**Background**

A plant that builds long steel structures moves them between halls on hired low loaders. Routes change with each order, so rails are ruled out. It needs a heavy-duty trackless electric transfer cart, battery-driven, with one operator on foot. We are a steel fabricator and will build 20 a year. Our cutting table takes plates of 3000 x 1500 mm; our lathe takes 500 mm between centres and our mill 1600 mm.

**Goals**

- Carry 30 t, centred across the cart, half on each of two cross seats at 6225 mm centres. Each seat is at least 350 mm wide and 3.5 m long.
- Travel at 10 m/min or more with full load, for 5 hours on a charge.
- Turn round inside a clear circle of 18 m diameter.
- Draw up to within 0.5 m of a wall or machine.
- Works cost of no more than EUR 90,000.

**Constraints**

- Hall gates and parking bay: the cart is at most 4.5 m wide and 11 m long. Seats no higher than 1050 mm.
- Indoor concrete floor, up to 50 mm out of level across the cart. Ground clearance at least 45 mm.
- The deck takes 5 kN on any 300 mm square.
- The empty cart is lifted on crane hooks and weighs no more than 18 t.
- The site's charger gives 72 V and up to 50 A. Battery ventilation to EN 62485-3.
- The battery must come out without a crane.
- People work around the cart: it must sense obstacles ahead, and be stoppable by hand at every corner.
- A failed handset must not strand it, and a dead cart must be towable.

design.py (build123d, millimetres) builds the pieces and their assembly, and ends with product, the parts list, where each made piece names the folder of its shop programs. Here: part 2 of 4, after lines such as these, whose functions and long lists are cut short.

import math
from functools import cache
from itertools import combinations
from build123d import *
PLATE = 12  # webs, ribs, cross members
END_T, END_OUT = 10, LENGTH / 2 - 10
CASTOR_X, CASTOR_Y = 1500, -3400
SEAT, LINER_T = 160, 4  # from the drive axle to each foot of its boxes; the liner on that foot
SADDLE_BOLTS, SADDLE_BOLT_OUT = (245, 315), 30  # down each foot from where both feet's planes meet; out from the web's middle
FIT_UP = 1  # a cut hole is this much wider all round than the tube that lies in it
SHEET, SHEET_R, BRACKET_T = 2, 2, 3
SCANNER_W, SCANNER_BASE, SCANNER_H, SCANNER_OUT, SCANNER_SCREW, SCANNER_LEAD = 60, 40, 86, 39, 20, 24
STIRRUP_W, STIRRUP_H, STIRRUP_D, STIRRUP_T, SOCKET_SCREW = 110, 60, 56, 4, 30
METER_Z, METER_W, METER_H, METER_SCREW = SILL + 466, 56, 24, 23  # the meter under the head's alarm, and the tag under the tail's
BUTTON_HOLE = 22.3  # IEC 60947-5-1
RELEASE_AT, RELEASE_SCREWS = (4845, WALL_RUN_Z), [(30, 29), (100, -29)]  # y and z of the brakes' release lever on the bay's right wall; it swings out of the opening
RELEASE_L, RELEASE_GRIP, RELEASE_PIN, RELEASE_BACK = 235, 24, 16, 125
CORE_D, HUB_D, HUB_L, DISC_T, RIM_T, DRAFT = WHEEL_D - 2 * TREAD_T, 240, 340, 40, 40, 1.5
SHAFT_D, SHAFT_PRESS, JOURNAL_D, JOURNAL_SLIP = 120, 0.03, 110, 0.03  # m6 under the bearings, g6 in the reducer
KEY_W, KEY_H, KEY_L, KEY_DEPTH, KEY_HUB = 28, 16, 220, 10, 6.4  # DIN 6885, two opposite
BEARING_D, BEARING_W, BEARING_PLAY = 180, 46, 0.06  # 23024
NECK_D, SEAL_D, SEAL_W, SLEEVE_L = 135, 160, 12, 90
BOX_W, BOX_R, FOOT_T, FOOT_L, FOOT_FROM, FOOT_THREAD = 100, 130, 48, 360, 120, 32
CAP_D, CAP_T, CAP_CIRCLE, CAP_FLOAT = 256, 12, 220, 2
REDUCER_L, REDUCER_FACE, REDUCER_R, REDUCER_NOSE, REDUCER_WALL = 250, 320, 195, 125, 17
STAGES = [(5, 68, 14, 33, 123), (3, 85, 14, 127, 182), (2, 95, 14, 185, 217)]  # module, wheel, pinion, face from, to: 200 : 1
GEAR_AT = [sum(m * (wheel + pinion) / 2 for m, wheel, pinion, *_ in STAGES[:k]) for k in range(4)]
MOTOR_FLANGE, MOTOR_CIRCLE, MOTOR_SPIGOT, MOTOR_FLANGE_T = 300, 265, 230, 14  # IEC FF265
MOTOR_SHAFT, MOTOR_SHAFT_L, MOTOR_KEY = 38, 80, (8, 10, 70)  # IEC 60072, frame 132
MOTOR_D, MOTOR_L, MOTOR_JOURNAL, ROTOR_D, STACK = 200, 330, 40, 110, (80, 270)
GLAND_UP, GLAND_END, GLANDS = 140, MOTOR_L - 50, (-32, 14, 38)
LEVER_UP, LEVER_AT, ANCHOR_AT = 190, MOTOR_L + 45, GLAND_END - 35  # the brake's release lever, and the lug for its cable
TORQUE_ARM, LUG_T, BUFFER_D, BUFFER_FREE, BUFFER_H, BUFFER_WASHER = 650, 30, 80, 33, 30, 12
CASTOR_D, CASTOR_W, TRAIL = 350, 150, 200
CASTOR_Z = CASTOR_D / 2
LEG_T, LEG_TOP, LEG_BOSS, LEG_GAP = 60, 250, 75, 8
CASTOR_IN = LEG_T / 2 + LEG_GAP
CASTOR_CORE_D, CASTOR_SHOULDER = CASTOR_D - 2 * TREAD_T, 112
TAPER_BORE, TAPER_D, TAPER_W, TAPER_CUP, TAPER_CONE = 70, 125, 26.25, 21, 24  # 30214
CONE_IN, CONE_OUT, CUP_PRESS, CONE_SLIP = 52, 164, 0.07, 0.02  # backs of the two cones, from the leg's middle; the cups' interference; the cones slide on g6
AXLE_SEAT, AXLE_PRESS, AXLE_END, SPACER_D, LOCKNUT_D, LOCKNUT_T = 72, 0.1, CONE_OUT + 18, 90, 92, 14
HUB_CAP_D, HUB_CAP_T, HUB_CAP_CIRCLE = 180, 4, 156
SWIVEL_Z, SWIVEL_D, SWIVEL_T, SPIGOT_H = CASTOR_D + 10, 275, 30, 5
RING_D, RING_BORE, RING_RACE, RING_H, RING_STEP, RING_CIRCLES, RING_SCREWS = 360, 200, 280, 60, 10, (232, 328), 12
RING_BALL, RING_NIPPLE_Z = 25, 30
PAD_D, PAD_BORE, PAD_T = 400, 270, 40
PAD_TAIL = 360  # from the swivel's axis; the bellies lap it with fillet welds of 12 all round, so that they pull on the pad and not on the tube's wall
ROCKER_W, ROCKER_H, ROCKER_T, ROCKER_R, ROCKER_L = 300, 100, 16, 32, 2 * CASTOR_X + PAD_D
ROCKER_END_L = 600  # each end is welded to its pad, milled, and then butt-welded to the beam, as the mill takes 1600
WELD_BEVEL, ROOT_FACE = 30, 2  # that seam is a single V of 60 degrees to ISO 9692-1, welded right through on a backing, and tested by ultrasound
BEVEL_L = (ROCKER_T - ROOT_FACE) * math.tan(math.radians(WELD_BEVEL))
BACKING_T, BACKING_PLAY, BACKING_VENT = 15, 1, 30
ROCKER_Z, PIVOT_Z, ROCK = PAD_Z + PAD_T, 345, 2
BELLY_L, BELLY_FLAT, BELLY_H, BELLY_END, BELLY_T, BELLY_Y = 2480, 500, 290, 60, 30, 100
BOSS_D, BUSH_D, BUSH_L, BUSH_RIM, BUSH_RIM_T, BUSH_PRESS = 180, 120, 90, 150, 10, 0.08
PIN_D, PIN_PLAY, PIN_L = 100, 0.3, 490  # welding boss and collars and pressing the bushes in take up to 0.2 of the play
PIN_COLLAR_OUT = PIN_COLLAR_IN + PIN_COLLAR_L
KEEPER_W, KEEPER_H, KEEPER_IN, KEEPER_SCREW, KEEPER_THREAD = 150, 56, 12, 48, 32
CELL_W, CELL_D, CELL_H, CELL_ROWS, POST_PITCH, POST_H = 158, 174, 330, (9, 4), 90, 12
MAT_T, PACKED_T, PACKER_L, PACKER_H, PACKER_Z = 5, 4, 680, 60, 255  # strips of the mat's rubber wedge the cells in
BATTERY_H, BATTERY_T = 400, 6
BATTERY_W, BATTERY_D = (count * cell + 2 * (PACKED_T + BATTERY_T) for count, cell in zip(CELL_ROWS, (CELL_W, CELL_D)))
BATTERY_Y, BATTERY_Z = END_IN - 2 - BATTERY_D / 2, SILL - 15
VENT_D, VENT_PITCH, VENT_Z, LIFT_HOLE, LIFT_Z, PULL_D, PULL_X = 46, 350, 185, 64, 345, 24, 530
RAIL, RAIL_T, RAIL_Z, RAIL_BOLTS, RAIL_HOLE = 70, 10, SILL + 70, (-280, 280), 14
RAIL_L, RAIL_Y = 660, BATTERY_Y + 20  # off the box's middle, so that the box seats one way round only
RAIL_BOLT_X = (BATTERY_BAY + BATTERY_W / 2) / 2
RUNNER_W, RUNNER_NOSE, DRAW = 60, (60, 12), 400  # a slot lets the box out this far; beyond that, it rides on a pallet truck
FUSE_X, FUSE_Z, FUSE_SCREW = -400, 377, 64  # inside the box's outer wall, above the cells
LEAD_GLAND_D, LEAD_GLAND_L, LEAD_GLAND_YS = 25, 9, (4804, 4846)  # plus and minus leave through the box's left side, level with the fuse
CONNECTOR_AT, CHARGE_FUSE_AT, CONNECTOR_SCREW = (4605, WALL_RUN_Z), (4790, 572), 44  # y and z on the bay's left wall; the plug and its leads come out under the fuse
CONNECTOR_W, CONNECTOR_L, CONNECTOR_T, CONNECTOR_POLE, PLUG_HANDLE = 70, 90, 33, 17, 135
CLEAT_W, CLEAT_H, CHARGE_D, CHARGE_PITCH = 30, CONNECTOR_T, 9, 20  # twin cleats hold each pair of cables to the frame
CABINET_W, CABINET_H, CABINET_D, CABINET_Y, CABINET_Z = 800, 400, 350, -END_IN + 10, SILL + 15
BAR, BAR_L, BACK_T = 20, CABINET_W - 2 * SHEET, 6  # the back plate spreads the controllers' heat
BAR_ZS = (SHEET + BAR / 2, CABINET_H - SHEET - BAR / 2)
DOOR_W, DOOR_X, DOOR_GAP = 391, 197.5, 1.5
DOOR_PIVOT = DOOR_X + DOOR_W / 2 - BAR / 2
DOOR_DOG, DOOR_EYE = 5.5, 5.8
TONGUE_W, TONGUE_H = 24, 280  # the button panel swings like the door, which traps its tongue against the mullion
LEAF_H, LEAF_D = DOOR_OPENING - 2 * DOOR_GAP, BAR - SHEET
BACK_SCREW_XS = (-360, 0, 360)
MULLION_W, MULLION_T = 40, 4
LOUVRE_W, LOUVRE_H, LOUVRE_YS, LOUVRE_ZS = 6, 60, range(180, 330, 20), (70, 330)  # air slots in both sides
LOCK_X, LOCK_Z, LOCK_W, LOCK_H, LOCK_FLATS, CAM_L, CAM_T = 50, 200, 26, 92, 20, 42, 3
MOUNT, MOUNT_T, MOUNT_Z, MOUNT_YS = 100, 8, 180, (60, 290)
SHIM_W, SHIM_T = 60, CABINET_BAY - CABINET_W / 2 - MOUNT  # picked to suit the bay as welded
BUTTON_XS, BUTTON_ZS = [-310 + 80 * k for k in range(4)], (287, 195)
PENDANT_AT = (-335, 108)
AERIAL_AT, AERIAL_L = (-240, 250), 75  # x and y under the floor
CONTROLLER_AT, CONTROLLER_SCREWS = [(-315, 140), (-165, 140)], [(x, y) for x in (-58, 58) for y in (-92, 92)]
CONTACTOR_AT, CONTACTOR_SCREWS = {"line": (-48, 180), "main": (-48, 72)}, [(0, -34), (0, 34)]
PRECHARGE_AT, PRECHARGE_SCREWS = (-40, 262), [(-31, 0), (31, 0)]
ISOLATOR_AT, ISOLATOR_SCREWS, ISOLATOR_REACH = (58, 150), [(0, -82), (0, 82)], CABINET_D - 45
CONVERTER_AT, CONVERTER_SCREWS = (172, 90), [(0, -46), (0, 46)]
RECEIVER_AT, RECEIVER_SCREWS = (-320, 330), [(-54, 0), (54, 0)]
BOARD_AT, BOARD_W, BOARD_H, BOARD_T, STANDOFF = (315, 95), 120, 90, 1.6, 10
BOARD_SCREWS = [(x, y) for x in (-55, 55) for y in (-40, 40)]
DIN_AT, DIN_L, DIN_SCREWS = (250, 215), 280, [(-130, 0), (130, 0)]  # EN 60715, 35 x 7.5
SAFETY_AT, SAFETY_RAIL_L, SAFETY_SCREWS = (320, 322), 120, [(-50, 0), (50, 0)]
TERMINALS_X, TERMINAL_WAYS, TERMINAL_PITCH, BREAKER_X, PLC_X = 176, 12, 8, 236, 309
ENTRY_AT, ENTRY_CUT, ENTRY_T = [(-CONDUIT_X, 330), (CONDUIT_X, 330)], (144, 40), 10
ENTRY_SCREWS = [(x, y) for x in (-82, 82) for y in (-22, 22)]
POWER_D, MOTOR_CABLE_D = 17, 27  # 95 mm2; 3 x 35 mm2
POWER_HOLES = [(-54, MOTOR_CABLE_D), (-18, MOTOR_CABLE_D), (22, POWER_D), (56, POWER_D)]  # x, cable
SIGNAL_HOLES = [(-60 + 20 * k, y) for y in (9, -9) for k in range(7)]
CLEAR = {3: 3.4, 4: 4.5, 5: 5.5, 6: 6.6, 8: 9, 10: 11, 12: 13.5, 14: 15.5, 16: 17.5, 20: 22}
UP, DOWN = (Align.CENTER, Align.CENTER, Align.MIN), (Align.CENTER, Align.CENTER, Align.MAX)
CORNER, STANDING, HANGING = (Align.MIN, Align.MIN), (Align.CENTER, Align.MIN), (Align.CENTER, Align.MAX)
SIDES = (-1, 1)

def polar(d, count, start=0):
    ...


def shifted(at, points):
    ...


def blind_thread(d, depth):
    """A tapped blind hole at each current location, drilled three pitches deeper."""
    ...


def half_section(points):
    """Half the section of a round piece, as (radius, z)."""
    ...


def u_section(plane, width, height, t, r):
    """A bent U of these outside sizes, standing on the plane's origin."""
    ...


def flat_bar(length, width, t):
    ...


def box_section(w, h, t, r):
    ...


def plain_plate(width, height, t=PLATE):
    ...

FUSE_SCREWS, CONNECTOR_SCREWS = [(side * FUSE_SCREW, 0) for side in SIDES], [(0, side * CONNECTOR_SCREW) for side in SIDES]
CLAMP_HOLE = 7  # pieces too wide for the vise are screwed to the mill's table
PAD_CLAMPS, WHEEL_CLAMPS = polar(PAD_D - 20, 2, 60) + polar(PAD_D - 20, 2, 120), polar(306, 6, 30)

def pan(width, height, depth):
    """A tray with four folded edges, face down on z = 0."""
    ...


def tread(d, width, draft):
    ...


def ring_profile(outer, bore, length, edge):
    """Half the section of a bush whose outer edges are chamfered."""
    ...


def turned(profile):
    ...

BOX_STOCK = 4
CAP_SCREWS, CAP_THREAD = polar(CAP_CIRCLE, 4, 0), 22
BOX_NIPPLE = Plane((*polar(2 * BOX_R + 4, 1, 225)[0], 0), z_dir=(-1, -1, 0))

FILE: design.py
def box_casting(front=0):
    """The angle box as it leaves the sand, parted at its middle, with stock on both feet and on the front."""
    outer, inner, toe, heel = SEAT + BOX_STOCK, SEAT - FOOT_T, SEAT - FOOT_L, SEAT - FOOT_FROM
    with BuildPart() as casting:
        with BuildSketch() as outline:
            Circle(BOX_R + 2)
            Polygon((outer, toe), (outer, heel), (heel, outer), (toe, outer), (toe, inner), (0, inner), (inner, 0), (inner, toe), align=None)
            fillet([v for v in outline.vertices() if toe < min(v.X, v.Y) < 0], 20)
        extrude(outline.sketch, amount=BOX_W / 2 + front, taper=DRAFT)
        extrude(outline.sketch, amount=-BOX_W / 2, taper=DRAFT)
    return casting.part


def make_bearing_box():
    """The bore's axis is z; the feet face +x and +y."""
    casting = box_casting()
    with BuildPart() as box:
        add(casting)
        with BuildSketch(Plane.XY.offset(-BOX_W)):
            with Locations((SEAT, SEAT)):
                Rectangle(2 * FOOT_L, 2 * FOOT_L, align=(Align.MAX, Align.MAX))
        extrude(amount=2 * BOX_W, mode=Mode.INTERSECT)
        Hole(SEAL_D / 2)  # H8
        with Locations((0, 0, BOX_W / 2)):
            CounterSinkHole((BEARING_D + BEARING_PLAY) / 2, BEARING_D / 2 + 1, BOX_W / 2 + BEARING_W / 2, 90)  # F6
            with Locations(*CAP_SCREWS):
                blind_thread(12, CAP_THREAD)
        for down in SADDLE_BOLTS:
            with Locations(Plane((SEAT - down, SEAT, SADDLE_BOLT_OUT), z_dir=(0, 1, 0)), Plane((SEAT, SEAT - down, SADDLE_BOLT_OUT), z_dir=(1, 0, 0))):
                blind_thread(20, FOOT_THREAD)
        with Locations(BOX_NIPPLE):
            CounterBoreHole(9 / 2, 10 / 2, 10, BOX_R - BEARING_D / 2 + 4)  # M10 x 1, feeds the bearing's grease groove
    return box.part


def make_saddle_liner():
    """Ground to suit its saddle as welded, flat or tapered, to seat the foot and set the wheel's toe and camber."""
    with BuildPart() as liner:
        with BuildSketch():
            with Locations((SEAT - FOOT_L, 0)):
                Rectangle(FOOT_L - FOOT_FROM, BOX_W, align=(Align.MIN, Align.CENTER))
            with Locations(*[(SEAT - down, SADDLE_BOLT_OUT) for down in SADDLE_BOLTS]):
                Circle(CLEAR[20] / 2, mode=Mode.SUBTRACT)
        extrude(amount=LINER_T / 2, both=True)
    return liner.part


def cap_profile(spigot, through):
    """The flange lies on z = 0, the spigot points down."""
    r, bore = BEARING_D / 2 - 0.03, SEAL_D / 2
    outside = [(bore, -spigot), (r - 1, -spigot), (r, 1 - spigot), (r, 0), (CAP_D / 2, 0), (CAP_D / 2, CAP_T - 2), (CAP_D / 2 - 2, CAP_T)]
    return outside + ([(bore + 1, CAP_T), (bore, CAP_T - 1)] if through else [(0, CAP_T), (0, 0), (bore, 0)])


BLIND_CAP_PROFILE = cap_profile((BOX_W - BEARING_W) / 2 - CAP_FLOAT, False)  # the outer bearing floats
SEAL_CAP_PROFILE = cap_profile((BOX_W - BEARING_W) / 2 - 0.2, True)  # the inner bearing locates the shaft


def bearing_cap(profile):
    section = half_section(profile)
    with BuildPart() as cap:
        revolve(section, axis=Axis.Z)
        with Locations(*CAP_SCREWS):
            Hole(CLEAR[12] / 2)
    return cap.part


def make_blind_cap():
    return bearing_cap(BLIND_CAP_PROFILE)


def make_seal_cap():
    return bearing_cap(SEAL_CAP_PROFILE)


RACE_R, ROLLER_D, ROLLER_L, ROLLER_LEAN, ROLLERS = 83, 15, 17, 8, 24


def make_roller_bearing_outer_ring():
    with BuildPart() as ring:
        Cylinder(BEARING_D / 2, BEARING_W)
        chamfer(ring.edges().filter_by(GeomType.CIRCLE), 2)
        Sphere(RACE_R, mode=Mode.SUBTRACT)
    return ring.part


def make_roller_bearing_inner_ring():
    pitch = RACE_R - 0.05 - ROLLER_D / 2
    with BuildPart() as roller:
        with BuildSketch(Plane.XZ):
            with BuildLine():
                barrel = ThreePointArc((ROLLER_D / 2 - 0.45, -ROLLER_L / 2), (ROLLER_D / 2, 0), (ROLLER_D / 2 - 0.45, ROLLER_L / 2))
                Polyline(barrel @ 1, (0, ROLLER_L / 2), (0, -ROLLER_L / 2), barrel @ 0)
            make_face()
        revolve(axis=Axis.Z)
    half, bore = BEARING_W / 2, SHAFT_D / 2
    section = half_section([(bore + 2, -half), (NECK_D / 2, -half), (NECK_D / 2 + 2, 0), (NECK_D / 2, half), (bore + 2, half), (bore, half - 2), (bore, 2 - half)])
    with BuildPart() as ring:
        revolve(section, axis=Axis.Z)
        with Locations(*[Rot(0, 0, 360 * (k + row / 4) / ROLLERS) * Rot(0, row * ROLLER_LEAN, 0) * Pos(pitch, 0, 0) for row in SIDES for k in range(ROLLERS)]):
            add(roller.part)
    return ring.part


def lip_seal(shaft, outer):
    """DIN 3760 A; the air side lies on z = 0."""
    r, h, w = shaft / 2, (outer - shaft) / 2, SEAL_W
    case = [(0.93, 0), (1, 0.1), (1, 0.9), (0.93, 1), (0.76, 1), (0.72, 0.95), (0.72, 0.28)]
    lip = [(0.3, 0.28), (0.25, 0.42), (0.36, 0.6), (0.36, 0.88), (0.3, 0.95), (0.23, 0.95), (0, 0.72), (0.2, 0.28), (0.22, 0)]
    return turned([*[(r + a * h, b * w) for a, b in case], *[(r + a * w, b * w) for a, b in lip]])


def make_drive_seal():
    return lip_seal(NECK_D, SEAL_D)


def reducer_outline(inset):
    big, small, far = REDUCER_R - inset, REDUCER_NOSE - inset, GEAR_AT[3]
    sine = (big - small) / far
    cosine = math.sqrt(1 - sine**2)
    with BuildSketch() as outline:
        Circle(big)
        with Locations((far, 0)):
            Circle(small)
        Polygon((big * sine, -big * cosine), (far + small * sine, -small * cosine), (far + small * sine, small * cosine), (big * sine, big * cosine), align=None)
    return outline.sketch


QUILL_D, JOURNALS, INPUT_D, MOTOR_THREAD = 150, (60, 36), 62, 22
INPUT_BEARING, INPUT_BEARING_Z = (100, 20), 255
MOTOR_SCREWS = polar(MOTOR_CIRCLE, 4, 45)


def make_reducer_case():
    """The output's axis is z, from the wheel's side; the input and the torque lug lie along +x."""
    outside, room = reducer_outline(0), reducer_outline(REDUCER_WALL)
    with BuildPart() as case:
        extrude(Pos(0, 0, 10) * outside, amount=REDUCER_L - 20)
        fillet(case.edges().filter_by(Plane.XY), 10)
        with Locations((0, 0, 3)):
            Cylinder(QUILL_D / 2 + 35, REDUCER_L - 6, align=UP)
        with Locations((GEAR_AT[3], 0, REDUCER_FACE)):
            Cylinder(MOTOR_FLANGE / 2, MOTOR_THREAD, align=DOWN)
            Cylinder(MOTOR_D / 2, REDUCER_FACE - REDUCER_L + 20, align=DOWN)
        with BuildSketch(Plane.XZ):
            with Locations((TORQUE_ARM - 50, REDUCER_L / 2)):
                SlotCenterToCenter(100, 90)
            with Locations((TORQUE_ARM, REDUCER_L / 2)):
                Circle(13, mode=Mode.SUBTRACT)
        extrude(amount=LUG_T / 2, both=True)
        extrude(Pos(0, 0, 30) * room, amount=REDUCER_L - 60, mode=Mode.SUBTRACT)
        Hole(QUILL_D / 2 + 0.05)
        for x, d in zip(GEAR_AT[1:3], JOURNALS):
            with Locations((x, 0, REDUCER_L / 2)):
                Cylinder(d / 2 + 0.05, REDUCER_L - 30, mode=Mode.SUBTRACT)
        with Locations((GEAR_AT[3], 0, REDUCER_FACE)):
            CounterBoreHole(INPUT_D / 2 + 0.05, MOTOR_SPIGOT / 2 + 0.02, 5, REDUCER_FACE - REDUCER_L + 30)
            with Locations(*MOTOR_SCREWS):
                Hole(12 / 2, MOTOR_THREAD)
        with Locations((GEAR_AT[3], 0, INPUT_BEARING_Z)):
            Cylinder(INPUT_BEARING[0] / 2 + 0.05, INPUT_BEARING[1] + 0.2, mode=Mode.SUBTRACT)
    return case.part


def gear_blank(stage, pinion):
    """A wheel or pinion of the bought reducer."""
    module, *teeth, start, end = STAGES[stage]
    with Locations((0, 0, start)):
        Cylinder(module * teeth[pinion] / 2 - 0.1, end - start, align=UP)


def make_reducer_output():
    with BuildPart() as output:
        Cylinder(QUILL_D / 2, REDUCER_L, align=UP)
        gear_blank(0, False)
        Hole(JOURNAL_D / 2)
        Box(JOURNAL_D + 2 * KEY_HUB, KEY_W, REDUCER_L, align=UP, mode=Mode.SUBTRACT)  # two keyways
    return output.part


def countershaft(stage):
    with BuildPart() as shaft:
        with Locations((0, 0, REDUCER_L / 2)):
            Cylinder(JOURNALS[stage] / 2, REDUCER_L - 30.2)
        gear_blank(stage, True)
        gear_blank(stage + 1, False)
    return shaft.part


def make_reducer_slow_shaft():
    return countershaft(0)


def make_reducer_fast_shaft():
    return countershaft(1)


def make_reducer_input():
    with BuildPart() as shaft:
        gear_blank(2, True)
        with Locations((0, 0, STAGES[2][4])):
            Cylinder(13, 4, align=UP)
        with Locations((0, 0, INPUT_BEARING_Z)):
            Cylinder(INPUT_BEARING[0] / 2, INPUT_BEARING[1])
        with Locations((0, 0, REDUCER_FACE - 6)):
            Cylinder(INPUT_D / 2, REDUCER_FACE - 10 - STAGES[2][4], align=DOWN)
            Cylinder(MOTOR_SHAFT / 2, MOTOR_SHAFT_L - 4, align=DOWN, mode=Mode.SUBTRACT)
            with Locations((MOTOR_SHAFT / 2, 0)):
                Box(6.6, MOTOR_KEY[1], MOTOR_SHAFT_L - 4, align=DOWN, mode=Mode.SUBTRACT)
    return shaft.part


def make_motor_case():
    """The flange's face lies on z = 0, the tail points to +z, the terminal box to +x."""
    with BuildPart() as case:
        Cylinder(MOTOR_FLANGE / 2, MOTOR_FLANGE_T, align=UP)
        Cylinder(MOTOR_SPIGOT / 2, 4, align=DOWN)
        Cylinder(MOTOR_D / 2, MOTOR_L, align=UP)
        with Locations((0, 0, 50)):
            with PolarLocations(MOTOR_D / 2, 21, 30, 315):
                Box(24, 4, MOTOR_L - 70, align=UP)  # cooling fins
        with Locations((GLAND_UP - 8, 0, GLAND_END - 25)):
            Box(80, 110, 130, align=DOWN)  # terminal box
        with Locations((LEVER_UP + 12, 0, ANCHOR_AT)):
            Box(LEVER_UP + 12 - GLAND_UP, 24, 10, align=(Align.MAX, Align.CENTER, Align.CENTER))
        with Locations((LEVER_UP, 0, ANCHOR_AT)):
            Cylinder(4.5, 10, mode=Mode.SUBTRACT)
        for y, d in zip(GLANDS, (40, 20, 20)):
            with Locations((GLAND_UP, y, GLAND_END)):
                Cylinder(d / 2, 25, align=DOWN)
        with Locations((0, 0, 25)):
            Cylinder(MOTOR_D / 2 - 10, MOTOR_L - 45, align=UP, mode=Mode.SUBTRACT)
        Hole(MOTOR_JOURNAL / 2 + 0.05)
        with Locations(*MOTOR_SCREWS):
            Hole(14.5 / 2)
    return case.part


def make_motor_stator():
    with BuildPart() as stator:
        with BuildSketch(Plane.XY.offset(STACK[0])):
            Circle(MOTOR_D / 2 - 10)
            Circle(ROTOR_D / 2 + 1, mode=Mode.SUBTRACT)
        extrude(amount=STACK[1] - STACK[0])
        with BuildSketch(Plane.XY.offset(STACK[0] - 25)):  # winding heads
            with PolarLocations(ROTOR_D / 2 + 17, 12):
                Rectangle(22, 26)
        extrude(amount=STACK[1] - STACK[0] + 50)
    return stator.part


def make_motor_hall_board():
    with BuildPart() as board:
        with Locations((0, 0, MOTOR_L - 20)):
            Cylinder(ROTOR_D / 2, 2, align=DOWN)
            with PolarLocations(ROTOR_D / 2 - 8, 3, 0, 90):
                Box(4, 4, 36, align=DOWN)  # three sensors reach to the magnets' ends
        Hole(MOTOR_JOURNAL / 2 + 6, 2 * MOTOR_L)
    return board.part


def make_motor_rotor():
    with BuildPart() as rotor:
        Cylinder(MOTOR_SHAFT / 2, MOTOR_SHAFT_L, align=DOWN)
        with Locations((MOTOR_SHAFT / 2 - 1, 0, -MOTOR_SHAFT_L / 2)):
            Box(*MOTOR_KEY)
        Cylinder(MOTOR_JOURNAL / 2, MOTOR_L + 25, align=UP)
        with Locations((0, 0, STACK[0])):
            Cylinder(ROTOR_D / 2, STACK[1] - STACK[0], align=UP)
        with Locations((0, 0, 25.1)):
            Cylinder(MOTOR_JOURNAL / 2 + 5, MOTOR_L - 45.3, align=UP)
    return rotor.part


def make_brake_disc():
    return turned([(MOTOR_JOURNAL / 2, MOTOR_L + 0.3), (65, MOTOR_L + 0.3), (65, MOTOR_L + 12), (28, MOTOR_L + 12), (28, MOTOR_L + 24), (MOTOR_JOURNAL / 2, MOTOR_L + 24)])


def make_brake_magnet():
    section = half_section([(68, MOTOR_L), (82.5, MOTOR_L), (82.5, MOTOR_L + 66), (0, MOTOR_L + 66), (0, MOTOR_L + 30), (32, MOTOR_L + 30), (32, MOTOR_L + 12.1), (68, MOTOR_L + 12.1)])
    with BuildPart() as magnet:
        revolve(section, axis=Axis.Z)
        with Locations(Plane((80, 0, LEVER_AT), z_dir=(1, 0, 0))):
            Cylinder(6, LEVER_UP - 70, align=UP)  # release lever
    return magnet.part


def make_torque_buffer():
    """At its free height; the hanger bolt squeezes it by a tenth."""
    return turned([(CLEAR[20] / 2, -BUFFER_FREE / 2), (BUFFER_D / 2, -BUFFER_FREE / 2), (BUFFER_D / 2, BUFFER_FREE / 2), (CLEAR[20] / 2, BUFFER_FREE / 2)])


def make_buffer_plate():
    with BuildPart() as plate:
        Cylinder(BUFFER_D / 2 + 5, BUFFER_WASHER, align=UP)
        Hole(CLEAR[20] / 2)
    return plate.part


# ================================================================ Rocker and swivels


def rocker_tube(length, ends):
    """These ends are bevelled all round. They are tacked with a root gap of 2, which the weld's shrinkage takes up; its cap is ground flush where the bellies cross it."""
    with BuildPart() as tube:
        with BuildSketch():
            RectangleRounded(ROCKER_W, ROCKER_H, ROCKER_R)
        extrude(amount=length / 2, both=True)
        for end in ends:
            face = tube.faces().sort_by(Axis.Z)[-1 if end > 0 else 0]
            chamfer(face.edges(), ROCKER_T - ROOT_FACE, BEVEL_L, reference=face)
        with BuildSketch():
            RectangleRounded(ROCKER_W - 2 * ROCKER_T, ROCKER_H - 2 * ROCKER_T, ROCKER_R - ROCKER_T)
        extrude(amount=length / 2, both=True, mode=Mode.SUBTRACT)
    return tube.part


def make_rocker_beam():
    return rocker_tube(ROCKER_L - 2 * ROCKER_END_L, SIDES)


def make_rocker_end():
    return rocker_tube(ROCKER_END_L, [-1])


def make_rocker_backing():
    """Half in each tube, it lines their walls up and backs the root."""
    with BuildPart() as backing:
        with BuildSketch():
            RectangleRounded(ROCKER_W - 2 * ROCKER_T - BACKING_PLAY, ROCKER_H - 2 * ROCKER_T - BACKING_PLAY, ROCKER_R - ROCKER_T)
            Circle(BACKING_VENT / 2, mode=Mode.SUBTRACT)
        extrude(amount=BACKING_T / 2, both=True)
    return backing.part


def make_rocker_cap():
    with BuildPart() as cap:
        with BuildSketch():
            RectangleRounded(ROCKER_W - ROCKER_T, ROCKER_H - ROCKER_T, ROCKER_R - ROCKER_T / 2)
            Circle(5, mode=Mode.SUBTRACT)  # vent
        extrude(amount=END_T)
    return cap.part


def make_rocker_belly():
    """Each end is stepped to lie under the tail of its ring pad."""
    top, step = ROCKER_Z - PIVOT_Z, CASTOR_X - PAD_TAIL - FIT_UP
    half = [(BELLY_FLAT / 2, top - BELLY_H), (BELLY_L / 2, top - BELLY_END), (BELLY_L / 2, top - PAD_T), (step, top - PAD_T), (step, top)]
    with BuildPart() as belly:
        with BuildSketch():
            Polygon(*half, *[(-x, y) for x, y in half[::-1]], align=None)
            with Locations((0, FIT_UP)):
                Circle(BOSS_D / 2 + FIT_UP, mode=Mode.SUBTRACT)
        extrude(amount=BELLY_T / 2, both=True)
    return belly.part


BOSS_BORE = 110
BOSS_END = [(BOSS_BORE / 2, ROCKER_W / 2 - BUSH_L - 3), (BUSH_D / 2, ROCKER_W / 2 - BUSH_L - 3), (BUSH_D / 2, ROCKER_W / 2 - 1.5), (BUSH_D / 2 + 1.5, ROCKER_W / 2), (BOSS_D / 2 - 2, ROCKER_W / 2), (BOSS_D / 2, ROCKER_W / 2 - 2)]
BOSS_PROFILE = BOSS_END + [(r, -z) for r, z in BOSS_END[::-1]]
BUSH_R = (BUSH_D + BUSH_PRESS) / 2
BUSH_PROFILE = [(PIN_D / 2, 1 - BUSH_L), (PIN_D / 2 + 1, -BUSH_L), (BUSH_R - 1, -BUSH_L), (BUSH_R, 3 - BUSH_L), (BUSH_R, 0), (BUSH_RIM / 2, 0), (BUSH_RIM / 2, BUSH_RIM_T), (PIN_D / 2 + 1, BUSH_RIM_T), (PIN_D / 2, BUSH_RIM_T - 1)]
PIN_R = (PIN_D - PIN_PLAY) / 2
PIN_PROFILE = [(0, -PIN_L / 2), (PIN_R - 3, -PIN_L / 2), (PIN_R, 8 - PIN_L / 2), (PIN_R, PIN_L / 2 - 2), (PIN_R - 2, PIN_L / 2), (0, PIN_L / 2)]
KEEPER_SLOT = PLATE + 0.5


def make_rocker_boss():
    return turned(BOSS_PROFILE)


def make_rocker_bush():
    return turned(BUSH_PROFILE)


def make_rocker_pin():
    section = half_section(PIN_PROFILE)
    with BuildPart() as pin:
        revolve(section, axis=Axis.Z)
        with Locations((0, KEEPER_IN - PIN_D / 2, PIN_COLLAR_OUT + PLATE / 2)):
            Box(PIN_D, PIN_D, KEEPER_SLOT, align=(Align.CENTER, Align.MAX, Align.CENTER), mode=Mode.SUBTRACT)
    return pin.part


def make_keeper_plate():
    with BuildPart() as keeper:
        with BuildSketch():
            RectangleRounded(KEEPER_W, KEEPER_H - 0.6, 6)
            with GridLocations(2 * KEEPER_SCREW, 0, 2, 1):
                Circle(CLEAR[16] / 2, mode=Mode.SUBTRACT)
        extrude(amount=PLATE)
    return keeper.part


INNER_SCREWS, OUTER_SCREWS = (polar(d, RING_SCREWS, 15) for d in RING_CIRCLES)
RING_NIPPLE = Plane((RING_D / 2, 0, RING_NIPPLE_Z), z_dir=(1, 0, 0))


def make_ring_pad():
    """The recess that centres the slewing ring opens to +z; the tail points along +x, to the rocker's middle."""
    with BuildPart() as pad:
        with BuildSketch():
            Circle(PAD_D / 2)
            Rectangle(PAD_TAIL, ROCKER_W, align=(Align.MIN, Align.CENTER))
            Circle(PAD_BORE / 2, mode=Mode.SUBTRACT)
            with Locations(*OUTER_SCREWS):
                Circle(14 / 2, mode=Mode.SUBTRACT)  # M14
            with Locations(*PAD_CLAMPS):
                Circle(CLAMP_HOLE / 2, mode=Mode.SUBTRACT)
        extrude(amount=-PAD_T)
        Hole(RING_D / 2 + 0.1, SPIGOT_H)
    return pad.part


def make_slewing_outer_ring():
    with BuildPart() as ring:
        with BuildSketch(Plane.XZ):
            with Locations((RING_RACE / 2 + 1, RING_STEP)):
                Rectangle((RING_D - RING_RACE) / 2 - 1, RING_H - RING_STEP, align=CORNER)
            with Locations((RING_RACE / 2, RING_H / 2)):
                Circle(RING_BALL / 2 + 0.05, mode=Mode.SUBTRACT)  # race
        revolve(axis=Axis.Z)
        with Locations(*OUTER_SCREWS):
            Hole(CLEAR[14] / 2)
        with Locations(RING_NIPPLE):
            CounterBoreHole(4 / 2, 10 / 2, 10, (RING_D - RING_RACE) / 2)  # M10 x 1, feeds the race
    return ring.part


def make_slewing_inner_ring():
    with BuildPart() as ring:
        with BuildSketch(Plane.XZ):
            with Locations((RING_BORE / 2, 0)):
                Rectangle((RING_RACE - RING_BORE) / 2 - 1, RING_H - RING_STEP, align=CORNER)
            with Locations((RING_RACE / 2, RING_H / 2)):
                Circle(RING_BALL / 2)
        revolve(axis=Axis.Z)
        with Locations(*INNER_SCREWS):
            Hole(CLEAR[14] / 2)
    return ring.part


SPIGOT_R = RING_BORE / 2 - 0.05
SWIVEL_PROFILE = [(0, 0), (SWIVEL_D / 2 - 2, 0), (SWIVEL_D / 2, 2), (SWIVEL_D / 2, SWIVEL_T), (SPIGOT_R, SWIVEL_T), (SPIGOT_R, SWIVEL_T + SPIGOT_H - 1), (SPIGOT_R - 1, SWIVEL_T + SPIGOT_H), (0, SWIVEL_T + SPIGOT_H)]


def make_swivel_plate():
    section = half_section(SWIVEL_PROFILE)
    with BuildPart() as plate:
        revolve(section, axis=Axis.Z)
        with Locations(*INNER_SCREWS):
            Hole(14 / 2)  # M14
    return plate.part


def make_swivel_leg():
    """The origin is on the axle; the swivel's axis lies TRAIL toward -x."""
    top = SWIVEL_Z - CASTOR_Z
    with BuildPart() as leg:
        with BuildSketch():
            with BuildLine():
                foot = CenterArc((0, 0), LEG_BOSS, 235, 170)
                Polyline(foot @ 1, (LEG_TOP / 2 - TRAIL, top), (-LEG_TOP / 2 - TRAIL, top), (-LEG_TOP / 2 - TRAIL, top - 35), foot @ 0)
            make_face()
        extrude(amount=LEG_T / 2, both=True)
        with Locations((0, 0, LEG_T / 2)):
            CounterSinkHole(AXLE_SEAT / 2, AXLE_SEAT / 2 + 1, counter_sink_angle=90)  # H7
    return leg.part


JOURNAL_R, AXLE_SEAT_R, RELIEF_R, RELIEF_W = (TAPER_BORE - CONE_SLIP) / 2, (AXLE_SEAT + AXLE_PRESS) / 2, TAPER_BORE / 2 - 1.6, 5
AXLE_HALF = [(AXLE_SEAT_R, LEG_T / 2 - 3), (JOURNAL_R, LEG_T / 2 - 1), (JOURNAL_R, CONE_OUT - 3), (RELIEF_R, CONE_OUT - 3), (RELIEF_R, CONE_OUT - 3 + RELIEF_W), (TAPER_BORE / 2, CONE_OUT - 3 + RELIEF_W), (TAPER_BORE / 2, AXLE_END - 2), (TAPER_BORE / 2 - 2, AXLE_END), (0, AXLE_END)]
AXLE_PROFILE = [(r, -z) for r, z in AXLE_HALF[::-1]] + AXLE_HALF  # M70 x 2 at each end
AXLE_SPACER_PROFILE = ring_profile(SPACER_D, TAPER_BORE + 0.1, CONE_IN - LEG_T / 2, 1)
CONE_SPACER_PROFILE = ring_profile(TAPER_BORE + 12, TAPER_BORE + 0.1, CONE_OUT - CONE_IN - 2 * TAPER_CONE, 1)
CUP_BACKS = (CONE_IN + TAPER_W - CASTOR_IN, CONE_OUT - TAPER_W - CASTOR_IN)  # from the wheel's inner face
CUP_SEAT_R = (TAPER_D - CUP_PRESS) / 2
CASTOR_CORE_PROFILE = [(CUP_SEAT_R, 1), (CUP_SEAT_R + 1, 0), (CASTOR_CORE_D / 2, 0), (CASTOR_CORE_D / 2, CASTOR_W), (CUP_SEAT_R + 1, CASTOR_W), (CUP_SEAT_R, CASTOR_W - 1),
                       (CUP_SEAT_R, CUP_BACKS[1]), (CASTOR_SHOULDER / 2, CUP_BACKS[1]), (CASTOR_SHOULDER / 2, CUP_BACKS[0]), (CUP_SEAT_R, CUP_BACKS[0])]
HUB_CAP_SCREWS, HUB_CAP_THREAD = polar(HUB_CAP_CIRCLE, 4, 30), 14


def make_swivel_axle():
    return turned(AXLE_PROFILE)


def make_axle_spacer():
    return turned(AXLE_SPACER_PROFILE)


def make_cone_spacer():
    """Its length sets the bearings' end play, so that the nut can be drawn tight."""
    return turned(CONE_SPACER_PROFILE)


def make_swivel_wheel_core():
    section = half_section(CASTOR_CORE_PROFILE)
    with BuildPart() as core:
        revolve(section, axis=Axis.Z)
        with Locations(*[(x, y, CASTOR_W) for x, y in HUB_CAP_SCREWS]):
            blind_thread(6, HUB_CAP_THREAD)
    return core.part


def make_swivel_tread():
    return tread(CASTOR_D, CASTOR_W, 0)


def make_hub_cap():
    with BuildPart() as cap:
        with BuildSketch():
            Circle(HUB_CAP_D / 2)
            with Locations(*HUB_CAP_SCREWS):
                Circle(CLEAR[6] / 2, mode=Mode.SUBTRACT)
        extrude(amount=HUB_CAP_T)
    return cap.part


TAPER_APEX, TAPER_ANGLE, TAPER_LEAN, TAPER_SLANT, TAPER_ROLLERS = -179.9, 16, 14.15, 199.5, 20


def make_taper_cup():
    """Its back lies on z = 0."""
    race = lambda z: 0.04 + (z - TAPER_APEX) * math.tan(math.radians(TAPER_ANGLE))
    return turned([(race(0), 0), (TAPER_D / 2 - 1.5, 0), (TAPER_D / 2, 1.5), (TAPER_D / 2, TAPER_CUP), (race(TAPER_CUP), TAPER_CUP)])


def make_taper_cone():
    """With its rollers; its back lies on z = TAPER_W."""
    race = lambda z: 0.3 + (z - TAPER_APEX) * math.tan(math.radians(2 * TAPER_LEAN - TAPER_ANGLE))
    front, low, high, long = TAPER_W - TAPER_CONE, TAPER_W - 21, TAPER_W - 4.5, 16
    taper = math.tan(math.radians(TAPER_ANGLE - TAPER_LEAN))
    section = half_section([(TAPER_BORE / 2, front), (race(low) + 1.5, front), (race(low) + 1.5, low), (race(low), low), (race(high), high), (race(high) + 4.5, high), (race(high) + 4.5, TAPER_W), (TAPER_BORE / 2 + 2, TAPER_W), (TAPER_BORE / 2, TAPER_W - 2)])
    with BuildPart() as cone:
        revolve(section, axis=Axis.Z)
        with Locations(*[Rot(0, 0, 360 * k / TAPER_ROLLERS) * Pos(0, 0, TAPER_APEX) * Rot(0, TAPER_LEAN, 0) * Pos(0, 0, TAPER_SLANT) for k in range(TAPER_ROLLERS)]):
            Cone((TAPER_SLANT - long / 2) * taper, (TAPER_SLANT + long / 2) * taper, long)
    return cone.part


def make_swivel_seal():
    return lip_seal(SPACER_D, TAPER_D)


def make_axle_nut():
    with BuildPart() as nut:
        Cylinder(LOCKNUT_D / 2, LOCKNUT_T, align=UP)
        chamfer(nut.edges().group_by(Axis.Z)[0], 3)
        with PolarLocations(LOCKNUT_D / 2, 4):
            Box(7, 8, LOCKNUT_T, align=UP, mode=Mode.SUBTRACT)
        Hole(TAPER_BORE / 2)
    return nut.part

# ================================================================ Battery


def battery_holes():
    """Vents, lifting hole and pulling holes of each long wall."""
    with BuildSketch() as holes:
        with Locations((0, VENT_Z)):
            with GridLocations(VENT_PITCH, 0, 4, 1):
                Circle(VENT_D / 2)
        with Locations((0, LIFT_Z)):
            SlotOverall(LIFT_HOLE + 16, LIFT_HOLE, rotation=90)
        with Locations((0, LIFT_Z + 8)):
            with GridLocations(2 * PULL_X, 0, 2, 1):
                Circle(PULL_D / 2)
    return holes.sketch


def make_battery_tray():
    section, holes = u_section(Plane.YZ, BATTERY_D, BATTERY_H, BATTERY_T, BATTERY_T), Plane.XZ * battery_holes()
    with BuildPart() as tray:
        extrude(section, amount=BATTERY_W / 2 - BATTERY_T, both=True)
        extrude(holes, amount=BATTERY_D, both=True, mode=Mode.SUBTRACT)
        with Locations(*[Plane((x, BATTERY_D / 2, z), z_dir=(0, 1, 0)) for x, z in shifted((FUSE_X, FUSE_Z), FUSE_SCREWS)]):
            Hole(5 / 2, BATTERY_T)  # M5
    return tray.part


def make_battery_side():
    return plain_plate(BATTERY_D, BATTERY_H, BATTERY_T)


def make_battery_lead_side():
    side = make_battery_side()
    with BuildPart() as tapped:
        add(side)
        with Locations(*[(y - BATTERY_Y, FUSE_Z) for y in LEAD_GLAND_YS]):
            Hole(LEAD_GLAND_D / 2)  # M25 x 1.5
    return tapped.part


def make_battery_runner():
    """x runs from the box's side, y to the mouth; the tapered nose finds the guide."""
    half, (nose_l, nose_w), line = RAIL_L / 2, RUNNER_NOSE, RAIL_BOLT_X - BATTERY_W / 2
    with BuildPart() as runner:
        with BuildSketch():
            Polygon((0, half), (0, -half), (RUNNER_W - nose_w, -half), (RUNNER_W, nose_l - half), (RUNNER_W, half), align=None)
            with Locations((line, 0)):
                SlotCenterToCenter(DRAW, RAIL_HOLE, rotation=90, mode=Mode.SUBTRACT)
            with Locations(*[(line, y) for y in RAIL_BOLTS]):
                Circle(10 / 2, mode=Mode.SUBTRACT)  # M10
        extrude(amount=RAIL_T / 2, both=True)
    return runner.part


def make_battery_mat():
    return flat_bar(BATTERY_W - 2 * BATTERY_T - 4, BATTERY_D - 4 * BATTERY_T - 2, MAT_T)


def make_cell_packer():
    return flat_bar(PACKER_L, PACKER_H, MAT_T)


def make_cell():
    with BuildPart() as cell:
        Box(CELL_W, CELL_D, CELL_H, align=UP)
        fillet(cell.edges().filter_by(Axis.Z), 5)
        with Locations((0, 0, CELL_H)):
            with GridLocations(POST_PITCH, 0, 2, 1):
                Cylinder(13, POST_H, align=UP)
            with Locations((POST_PITCH / 2, 0)):
                Cylinder(18, 4, align=UP)  # the plus pole has a collar
            with Locations((0, 50)):
                Cylinder(14, 8, align=UP)  # valve
    return cell.part


def cell_link(length):
    with BuildPart() as link:
        with BuildSketch():
            SlotCenterToCenter(length, 30)
        extrude(amount=6)
        with GridLocations(length, 0, 2, 1):
            Cylinder(11, 14, align=UP)  # insulated pole screws
    return link.part


def make_cell_link():
    return cell_link(CELL_W - POST_PITCH)


def make_row_link():
    return cell_link(CELL_D)


# ================================================================ Cabinet


LEAF_PIVOTS = [(side * DOOR_PIVOT, BAR / 2) for side in SIDES]


def make_cabinet_shell():
    """Floor and sides; the front edge lies on y = 0."""
    section = u_section(Plane.XZ, CABINET_W, CABINET_H - SHEET, SHEET, SHEET_R)
    with BuildPart() as shell:
        extrude(section, amount=-CABINET_D)
        with BuildSketch(Plane.YZ):
            with Locations(*[(y, z) for y in LOUVRE_YS for z in LOUVRE_ZS]):
                SlotOverall(LOUVRE_H, LOUVRE_W, rotation=90)
        extrude(amount=CABINET_W, both=True, mode=Mode.SUBTRACT)
        with Locations(*LEAF_PIVOTS):
            Hole(CLEAR[8] / 2)
        with Locations(AERIAL_AT):
            Hole(BUTTON_HOLE / 2)
    return shell.part


def make_cabinet_roof():
    with BuildPart() as roof:
        with BuildSketch():
            Rectangle(CABINET_W, CABINET_D, align=STANDING)
            with Locations(*LEAF_PIVOTS):
                Circle(CLEAR[8] / 2, mode=Mode.SUBTRACT)
        extrude(amount=SHEET)
    return roof.part


def cabinet_bar(holes):
    with BuildPart() as bar:
        Box(BAR_L - 2 * SHEET_R, BAR, BAR)
        for x, d in holes:
            with Locations((x, 0)):
                Hole(d / 2)
    return bar.part


def make_front_bar():
    return cabinet_bar([(x, 8) for x, y in LEAF_PIVOTS])  # M8


def make_back_bar():
    return cabinet_bar([(x, 6) for x in BACK_SCREW_XS])  # M6


def make_mullion():
    return plain_plate(MULLION_W, CABINET_H - 2 * SHEET, MULLION_T)


def make_cabinet_mount():
    section = box_section(MOUNT, MOUNT, MOUNT_T, 2 * MOUNT_T)
    with BuildPart() as mount:
        extrude(section, amount=MOUNT / 2, both=True)
        with Locations(Plane.YZ.offset(MOUNT / 2)):
            Hole(8 / 2, MOUNT_T)  # M8
    return mount.part


def make_cabinet_shim():
    """It hangs on the bolt by its slot."""
    with BuildPart() as shim:
        with BuildSketch():
            RectangleRounded(SHIM_W, SHIM_W, 4)
            with Locations((0, -SHIM_W / 2)):
                SlotCenterToCenter(SHIM_W, CLEAR[8], rotation=90, mode=Mode.SUBTRACT)
        extrude(amount=SHIM_T)
    return shim.part


BUTTONS_AT = [(x, BUTTON_ZS[0]) for x in BUTTON_XS] + [(x, BUTTON_ZS[1]) for x in BUTTON_XS[1:3]] + [PENDANT_AT]


def make_button_panel():
    """The face lies on z = 0, and y points down."""
    tray = pan(DOOR_W, LEAF_H, LEAF_D)
    with BuildPart() as panel:
        add(tray)
        with Locations(*[(x + DOOR_X, CABINET_H / 2 - z) for x, z in BUTTONS_AT]):
            Hole(BUTTON_HOLE / 2)
        with Locations(Plane((DOOR_X - DOOR_PIVOT, 0, BAR / 2), z_dir=(0, 1, 0))):
            Hole(DOOR_EYE / 2)
    return panel.part


def make_panel_tongue():
    return plain_plate(TONGUE_W, TONGUE_H, SHEET)


def lock_section(play):
    """Two flats keep the lock from turning in the door."""
    with BuildSketch() as section:
        Circle((BARREL_D + play) / 2)
        Rectangle(LOCK_FLATS + play, 2 * BARREL_D, mode=Mode.INTERSECT)
    return section.sketch


def make_door():
    tray, lock_hole = pan(DOOR_W, LEAF_H, LEAF_D), lock_section(BUTTON_HOLE - BARREL_D)
    with BuildPart() as door:
        add(tray)
        extrude(Pos(LOCK_X - DOOR_X, CABINET_H / 2 - LOCK_Z) * lock_hole, amount=SHEET, mode=Mode.SUBTRACT)
        with Locations(Plane((DOOR_PIVOT - DOOR_X, 0, BAR / 2), z_dir=(0, 1, 0))):
            Hole(DOOR_EYE / 2)
    return door.part


GEAR_SCREWS_M6 = [p for at in CONTROLLER_AT for p in shifted(at, CONTROLLER_SCREWS)]
GEAR_SCREWS_M5 = [p for at, holes in (*[(at, CONTACTOR_SCREWS) for at in CONTACTOR_AT.values()], (PRECHARGE_AT, PRECHARGE_SCREWS), (ISOLATOR_AT, ISOLATOR_SCREWS), (CONVERTER_AT, CONVERTER_SCREWS), (RECEIVER_AT, RECEIVER_SCREWS)) for p in shifted(at, holes)]
RAIL_SCREWS_AT = shifted(DIN_AT, DIN_SCREWS) + shifted(SAFETY_AT, SAFETY_SCREWS)
ENTRY_SCREWS_AT = [p for at in ENTRY_AT for p in shifted(at, ENTRY_SCREWS)]
BACK_SCREWS = [(x, z) for x in BACK_SCREW_XS for z in BAR_ZS]


def make_back_plate():
    """The gear stands on z = 0."""
    with BuildPart() as plate:
        with BuildSketch():
            Rectangle(CABINET_W, CABINET_H, align=STANDING)
            with Locations(*ENTRY_AT):
                RectangleRounded(*ENTRY_CUT, 5, mode=Mode.SUBTRACT)
            for d, places in ((CLEAR[6], BACK_SCREWS), (6, GEAR_SCREWS_M6), (5, GEAR_SCREWS_M5 + ENTRY_SCREWS_AT + RAIL_SCREWS_AT), (3, shifted(BOARD_AT, BOARD_SCREWS))):
                with Locations(*places):
                    Circle(d / 2, mode=Mode.SUBTRACT)
        extrude(amount=-BACK_T)
    return plate.part


def make_relay_board():
    with BuildPart() as board:
        with BuildSketch():
            RectangleRounded(BOARD_W, BOARD_H, 3)
            with Locations(*BOARD_SCREWS):
                Circle(3.2 / 2, mode=Mode.SUBTRACT)
        extrude(amount=BOARD_T)
    return board.part


# ================================================================ Bought electrics; each stands on z = 0


FOOT = 4  # thickness of the gear's mounting feet


def footed_unit(foot, body, screws, d, studs=(), stud_d=16):
    with BuildPart() as unit:
        Box(*foot, FOOT, align=UP)
        Box(*body, align=UP)
        fillet(unit.edges().filter_by(Axis.Z), 3)
        for stud in studs:
            with Locations((*stud, body[2])):
                Cylinder(stud_d / 2, STUD_H, align=UP)
        with Locations(*screws):
            Hole(CLEAR[d] / 2)
    return unit.part


STUD_H, CONTROLLER_H, CONTACTOR_H, FUSE_H, ISOLATOR_H, CONVERTER_H, RECEIVER_H, PRECHARGE_H = 8, 66, 70, 36, 70, 46, 36, 26
POWER_STUD, BOOT_L = 20, 30
CONTROLLER_STUDS = {"plus": (35, 60), "minus": (-35, 60), "motor": (0, -55), "hall": (-30, 0), "command": (30, 0), "direction": (0, 25)}
CONTACTOR_STUDS = {"in": (16, 10), "out": (-16, 10), "coil": (0, -16)}
FUSE_STUDS, ISOLATOR_STUDS = {"in": (-40, 0), "out": (40, 0)}, {"in": (0, 55), "out": (0, -55)}
CONVERTER_STUDS, PRECHARGE_STUDS = {"in": (-30, 0), "out": (30, 0)}, {"in": (14, 0), "out": (-14, 0)}
RECEIVER_STUDS = {"aerial": (-30, 0), "commands": (0, 0), "stop": (30, 0)}


def make_motor_controller():
    unit = footed_unit((136, 204), (130, 164, CONTROLLER_H), CONTROLLER_SCREWS, 6, CONTROLLER_STUDS.values(), POWER_STUD)
    with BuildPart() as controller:
        add(unit)
        with Locations((*CONTROLLER_STUDS["motor"], CONTROLLER_H)):
            Box(100, 36, STUD_H, align=UP)  # cover of the three phase terminals
    return controller.part


def make_contactor():
    return footed_unit((40, 84), (62, 54, CONTACTOR_H), CONTACTOR_SCREWS, 5, CONTACTOR_STUDS.values(), POWER_STUD)


def make_terminal_boot():
    """Pushed over a stud and its lug."""
    grip, neck = POWER_STUD / 2 - 0.7, POWER_D / 2 + 0.3
    return turned([(grip, 0), (grip + 4, 0), (grip + 4, BOOT_L / 2), (neck + 2, BOOT_L), (neck, BOOT_L), (grip, BOOT_L / 2)])


def make_precharge_resistor():
    return footed_unit((76, 28), (48, 28, PRECHARGE_H), PRECHARGE_SCREWS, 5, PRECHARGE_STUDS.values(), 8)


def make_fuse_holder():
    return footed_unit((144, 26), (110, 42, FUSE_H), FUSE_SCREWS, 5, FUSE_STUDS.values())


def connector_nose():
    with BuildPart() as nose:
        with Locations((CONNECTOR_L / 2, 0, CONNECTOR_T / 2)):
            Box(40, CONNECTOR_W - 10, CONNECTOR_T - 12, align=(Align.MAX, Align.CENTER, Align.CENTER))
    return nose.part


def make_battery_socket():
    """The plug comes from +x."""
    body, nose = footed_unit((30, 2 * CONNECTOR_SCREW + 14), (CONNECTOR_L, CONNECTOR_W, CONNECTOR_T), CONNECTOR_SCREWS, 5), connector_nose()
    with BuildPart() as socket:
        add(body)
        add(nose, mode=Mode.SUBTRACT)
    return socket.part


def make_battery_plug():
    nose = connector_nose()
    with BuildPart() as plug:
        with Locations((CONNECTOR_L, 0, CONNECTOR_T / 2)):
            Box(CONNECTOR_L, CONNECTOR_W, CONNECTOR_T - 6)
        fillet(plug.edges().filter_by(Axis.X), 4)
        add(nose)
        with BuildSketch(Plane.XY.offset(CONNECTOR_T - 3)):  # pull handle
            with Locations((CONNECTOR_L, 0)):
                RectangleRounded(CONNECTOR_L / 2 + PLUG_HANDLE, CONNECTOR_W + 20, 16, align=(Align.MIN, Align.CENTER))
            with Locations((1.5 * CONNECTOR_L, 0)):
                RectangleRounded(PLUG_HANDLE - 16, CONNECTOR_W, 8, align=(Align.MIN, Align.CENTER), mode=Mode.SUBTRACT)
        extrude(amount=10)
    return plug.part


def make_isolator():
    """An extension shaft brings its handle to just behind the door."""
    unit = footed_unit((40, 180), (76, 146, ISOLATOR_H), ISOLATOR_SCREWS, 5, ISOLATOR_STUDS.values(), POWER_STUD)
    with BuildPart() as isolator:
        add(unit)
        Box(12, 12, ISOLATOR_REACH - 24, align=UP)
        with BuildSketch(Plane.XY.offset(ISOLATOR_REACH)):
            Circle(20)
            SlotOverall(70, 18, rotation=90)
        extrude(amount=-24)
    return isolator.part


def make_converter():
    return footed_unit((90, 108), (110, 76, CONVERTER_H), CONVERTER_SCREWS, 5, CONVERTER_STUDS.values())


def make_radio_receiver():
    return footed_unit((124, 40), (92, 64, RECEIVER_H), RECEIVER_SCREWS, 5, RECEIVER_STUDS.values())


DIN_W, DIN_H, DIN_HAT = 35, 7.5, 27


def top_hat(length, screws):
    half = [(DIN_HAT / 2, 0), (DIN_HAT / 2, DIN_H - 1), (DIN_W / 2, DIN_H - 1), (DIN_W / 2, DIN_H), (DIN_HAT / 2 - 1, DIN_H), (DIN_HAT / 2 - 1, 1)]
    with BuildPart() as rail:
        with BuildSketch(Plane.YZ):
            Polygon(*half, *[(-y, z) for y, z in half[::-1]], align=None)
        extrude(amount=length / 2, both=True)
        with Locations(*screws):
            Hole(CLEAR[5] / 2)
    return rail.part


def make_din_rail():
    return top_hat(DIN_L, DIN_SCREWS)


def make_short_din_rail():
    return top_hat(SAFETY_RAIL_L, SAFETY_SCREWS)


def rail_unit(width, length, height, shoulder, ways, pitch):
    """Clips on the rail; a row of screw terminals lies on each shoulder."""
    with BuildPart() as unit:
        with Locations((0, 0, 3)):
            Box(width, length, shoulder - 3, align=UP)
            Box(width, length / 2, height - 3, align=UP)
        Box(width, DIN_W - 4, DIN_H, align=UP, mode=Mode.SUBTRACT)
        with Locations((0, 0, DIN_H)):
            Box(width, DIN_W, 1, align=DOWN, mode=Mode.SUBTRACT)
        with Locations((0, 0, shoulder)):
            with GridLocations(pitch, 0.75 * length, ways, 2):
                Box(4, 4, 1, align=DOWN, mode=Mode.SUBTRACT)
    return unit.part


TERMINALS_L, TERMINALS_H, BREAKER_L, BREAKER_H, PLC_L, PLC_H, PLC_WAYS = 60, 42, 80, 52, 96, 60, 12
SAFETY_L, SAFETY_H, SAFETY_WAYS = 96, 90, 8


def make_terminal_row():
    return rail_unit(TERMINAL_WAYS * TERMINAL_PITCH, TERMINALS_L, TERMINALS_H + 6, TERMINALS_H, TERMINAL_WAYS, TERMINAL_PITCH)


def make_control_breaker():
    return rail_unit(18, BREAKER_L, BREAKER_H + 22, BREAKER_H, 1, 0)


def make_plc():
    return rail_unit(120, PLC_L, PLC_H + 22, PLC_H, PLC_WAYS, 9)


def make_safety_controller():
    return rail_unit(68, SAFETY_L, SAFETY_H + 22, SAFETY_H, SAFETY_WAYS, 8)


def cable_entry(holes):
    with BuildPart() as entry:
        with BuildSketch():
            RectangleRounded(180, 60, 6)
            for x, y, d in [*holes, *[(x, y, CLEAR[5]) for x, y in ENTRY_SCREWS]]:
                with Locations((x, y)):
                    Circle(d / 2, mode=Mode.SUBTRACT)
        extrude(amount=-ENTRY_T)
    return entry.part


def make_power_entry():
    return cable_entry([(x, 0, d + 0.5) for x, d in POWER_HOLES])


def make_signal_entry():
    return cable_entry([(x, y, 9) for x, y in SIGNAL_HOLES])


COLLAR_D, COLLAR_H, BARREL_D, BARREL_L, BLOCK_L = 29.5, 11, 22, 14, 45


def operator_body():
    """Collar on the panel's face and the M22 barrel behind it."""
    with BuildPart() as body:
        Cylinder(COLLAR_D / 2, COLLAR_H, align=UP)
        fillet(body.edges().group_by(Axis.Z)[-1], 1.2)
        Cylinder(BARREL_D / 2, BARREL_L, align=DOWN)
    return body.part


PLUNGER_PROFILE = [(0, -4), (8, -4), (8, 0), (6, 0), (6, COLLAR_H), (0, COLLAR_H)]


def make_stop_button():
    body, plunger = operator_body(), turned(PLUNGER_PROFILE)
    with BuildPart() as button:
        add(body)
        add(plunger, mode=Mode.SUBTRACT)
    return button.part


def make_stop_mushroom():
    plunger = turned(PLUNGER_PROFILE)
    with BuildPart() as head:
        with Locations((0, 0, 20)):
            Cylinder(40 / 2, 19, align=UP)
        fillet(head.edges().group_by(Axis.Z)[-1], 9)
        with Locations((0, 0, COLLAR_H)):
            Cylinder(9, 10, align=UP)
        add(plunger)
    return head.part


def make_key_switch():
    body = operator_body()
    with BuildPart() as switch:
        add(body)
        Cylinder(10, 24, align=UP)
        with BuildSketch(Plane.YZ):
            with Locations((0, 36)):
                RectangleRounded(22, 26, 6)
            with Locations((0, 43)):
                Circle(2.5, mode=Mode.SUBTRACT)
        extrude(amount=1.2, both=True)
    return switch.part


def make_selector_switch():
    body = operator_body()
    with BuildPart() as switch:
        add(body)
        Cylinder(12.5, 16, align=UP)
        with BuildSketch():
            SlotOverall(28, 8, rotation=90)
        extrude(amount=28)
    return switch.part


def make_speed_knob():
    body = operator_body()
    with BuildPart() as knob:
        add(body)
        Cylinder(12, 30, align=UP)
        with Locations((0, 0, COLLAR_H)):
            with PolarLocations(12.5, 10):
                Cylinder(1.6, 20, align=UP, mode=Mode.SUBTRACT)
    return knob.part


def make_pendant_socket():
    body = operator_body()
    with BuildPart() as socket:
        add(body)
        Cylinder(12, 22, align=UP)
        with Locations((0, 0, 22)):
            Hole(9.5, 8)
            with PolarLocations(7, 12):
                Hole(1, 14)
    return socket.part


def make_aerial():
    body = operator_body()
    with BuildPart() as aerial:
        add(body)
        Cone(8, 5, AERIAL_L, align=UP)
        fillet(aerial.edges().group_by(Axis.Z)[-1], 4)
    return aerial.part


def make_release_base():
    """The origin is on the lever's pivot; the cables' sheaths seat in the housing's far end."""
    with BuildPart() as base:
        with Locations((RELEASE_BACK, 0)):
            for width, height in ((74, FOOT), (44, CLEAT_H)):
                Box(RELEASE_BACK + 25, width, height, align=(Align.MAX, Align.CENTER, Align.MIN))
        fillet(base.edges().filter_by(Axis.Z), 5)
        with Locations((0, 0, CLEAT_H)):
            Hole(RELEASE_PIN / 2 + 0.05, CLEAT_H - FOOT)
        with Locations(*RELEASE_SCREWS):
            Hole(CLEAR[6] / 2)
    return base.part


def make_release_handle():
    """It stands upright in the middle of the slot; swung out level, it passes over centre and holds both brakes off."""
    under, thick, grip = CLEAT_H + 0.1, 12, 120
    with BuildPart() as handle:
        with BuildSketch(Plane.XY.offset(under)):
            Circle(22)
            Rectangle(RELEASE_GRIP - 6, RELEASE_L - grip, align=STANDING)
        extrude(amount=thick)
        with Locations((0, 0, under)):
            Cylinder(RELEASE_PIN / 2, CLEAT_H - FOOT, align=DOWN)
        with Locations(Plane((0, RELEASE_L, under + thick / 2), z_dir=(0, 1, 0))):
            Cylinder(RELEASE_GRIP / 2, grip, align=DOWN)
        fillet(handle.edges().group_by(Axis.Y)[-1], 8)
    return handle.part


def twin_cleat(d, pitch):
    """The cables run along x."""
    with BuildPart() as cleat:
        Box(CLEAT_W, 2 * pitch, CLEAT_H, align=UP)
        fillet(cleat.edges().filter_by(Axis.X).group_by(Axis.Z)[-1], 4)
        Hole(CLEAR[6] / 2)
        with Locations(*[Plane((0, side * pitch / 2, CLEAT_H / 2), z_dir=(1, 0, 0)) for side in SIDES]):
            Hole(d / 2)
    return cleat.part


def make_feeder_cleat():
    return twin_cleat(POWER_D, 2 * CONNECTOR_POLE)


def make_lead_cleat():
    return twin_cleat(CHARGE_D, CHARGE_PITCH)


def make_contact_block():
    """Its ring nut bears on z = 0, behind the panel."""
    with BuildPart() as block:
        Cylinder(COLLAR_D / 2, 16, align=DOWN)
        with Locations((0, 0, -16)):
            Box(22, 38, BLOCK_L - 16, align=DOWN)
        Hole(BARREL_D / 2, 15)
    return block.part


def make_alarm_beacon():
    with BuildPart() as beacon:
        Cylinder(22, 36, align=UP)
        fillet(beacon.edges().group_by(Axis.Z)[-1], 10)
        Cylinder(BARREL_D / 2, BARREL_L, align=DOWN)
    return beacon.part


SOCKET_NOSE = (44, 28, 46)


def make_charge_socket():
    """Its poles lie deep in sleeves that no finger enters. The plug opens a sealed reed switch, and its pilot pins part first and stop the charger, so that the poles draw no arc."""
    with BuildPart() as socket:
        Box(74, 30, FOOT, align=UP)
        Box(*SOCKET_NOSE, align=UP)
        with Locations((0, 0, SOCKET_NOSE[2])):
            with GridLocations(24, 0, 2, 1):
                Hole(7 / 2, 36)
            with Locations((0, 7)):
                Box(4, 6, 20, align=DOWN, mode=Mode.SUBTRACT)  # key and pilot
        with GridLocations(2 * SOCKET_SCREW, 0, 2, 1):
            Hole(CLEAR[4] / 2)
    return socket.part


def make_socket_cap():
    """Pushed over the socket's nose, which ends on z = 0."""
    w, h, _ = SOCKET_NOSE
    with BuildPart() as cap:
        with BuildSketch(Plane.XY.offset(3)):
            RectangleRounded(w + 5, h + 5, 3)
        extrude(amount=-15)
        Box(w - 0.4, h - 0.4, 12, align=DOWN, mode=Mode.SUBTRACT)
        Box(20, 3, 12, align=UP)  # pull tab
    return cap.part


def make_voltmeter():
    with BuildPart() as meter:
        Box(METER_W, METER_H, FOOT, align=UP)
        Box(36, METER_H, 9, align=UP)
        with GridLocations(2 * METER_SCREW, 0, 2, 1):
            Hole(CLEAR[3] / 2)
    return meter.part


def make_scanner_base():
    with BuildPart() as base:
        Box(SCANNER_W, SCANNER_W, SCANNER_BASE, align=UP)
        fillet(base.edges().filter_by(Axis.Z), 8)
        with Locations(*[Plane((side * SCANNER_SCREW, 0, 0), z_dir=(0, 0, -1)) for side in SIDES]):
            Hole(4 / 2, 10)
    return base.part


def make_scanner_window():
    with BuildPart() as hood:
        with Locations((0, 0, SCANNER_BASE)):
            Cone(24, 29, SCANNER_H - SCANNER_BASE, align=UP)
        fillet(hood.edges().group_by(Axis.Z)[-1], 5)
    return hood.part


CAM_AT, PLUG_D, PLUG_SQUARE = BAR + MULLION_T + 1, 14, 8  # the cam passes 1 behind the mullion


def make_lock_body():
    barrel = lock_section(0)
    with BuildPart() as body:
        with BuildSketch():
            RectangleRounded(LOCK_W, LOCK_H, 4)
        extrude(amount=6)
        chamfer(body.edges().group_by(Axis.Z)[-1], 1.5)
        extrude(barrel, amount=0.2 - CAM_AT)
        CounterBoreHole(PLUG_D / 2 + 0.05, PLUG_D / 2 + 0.05, 1)
    return body.part
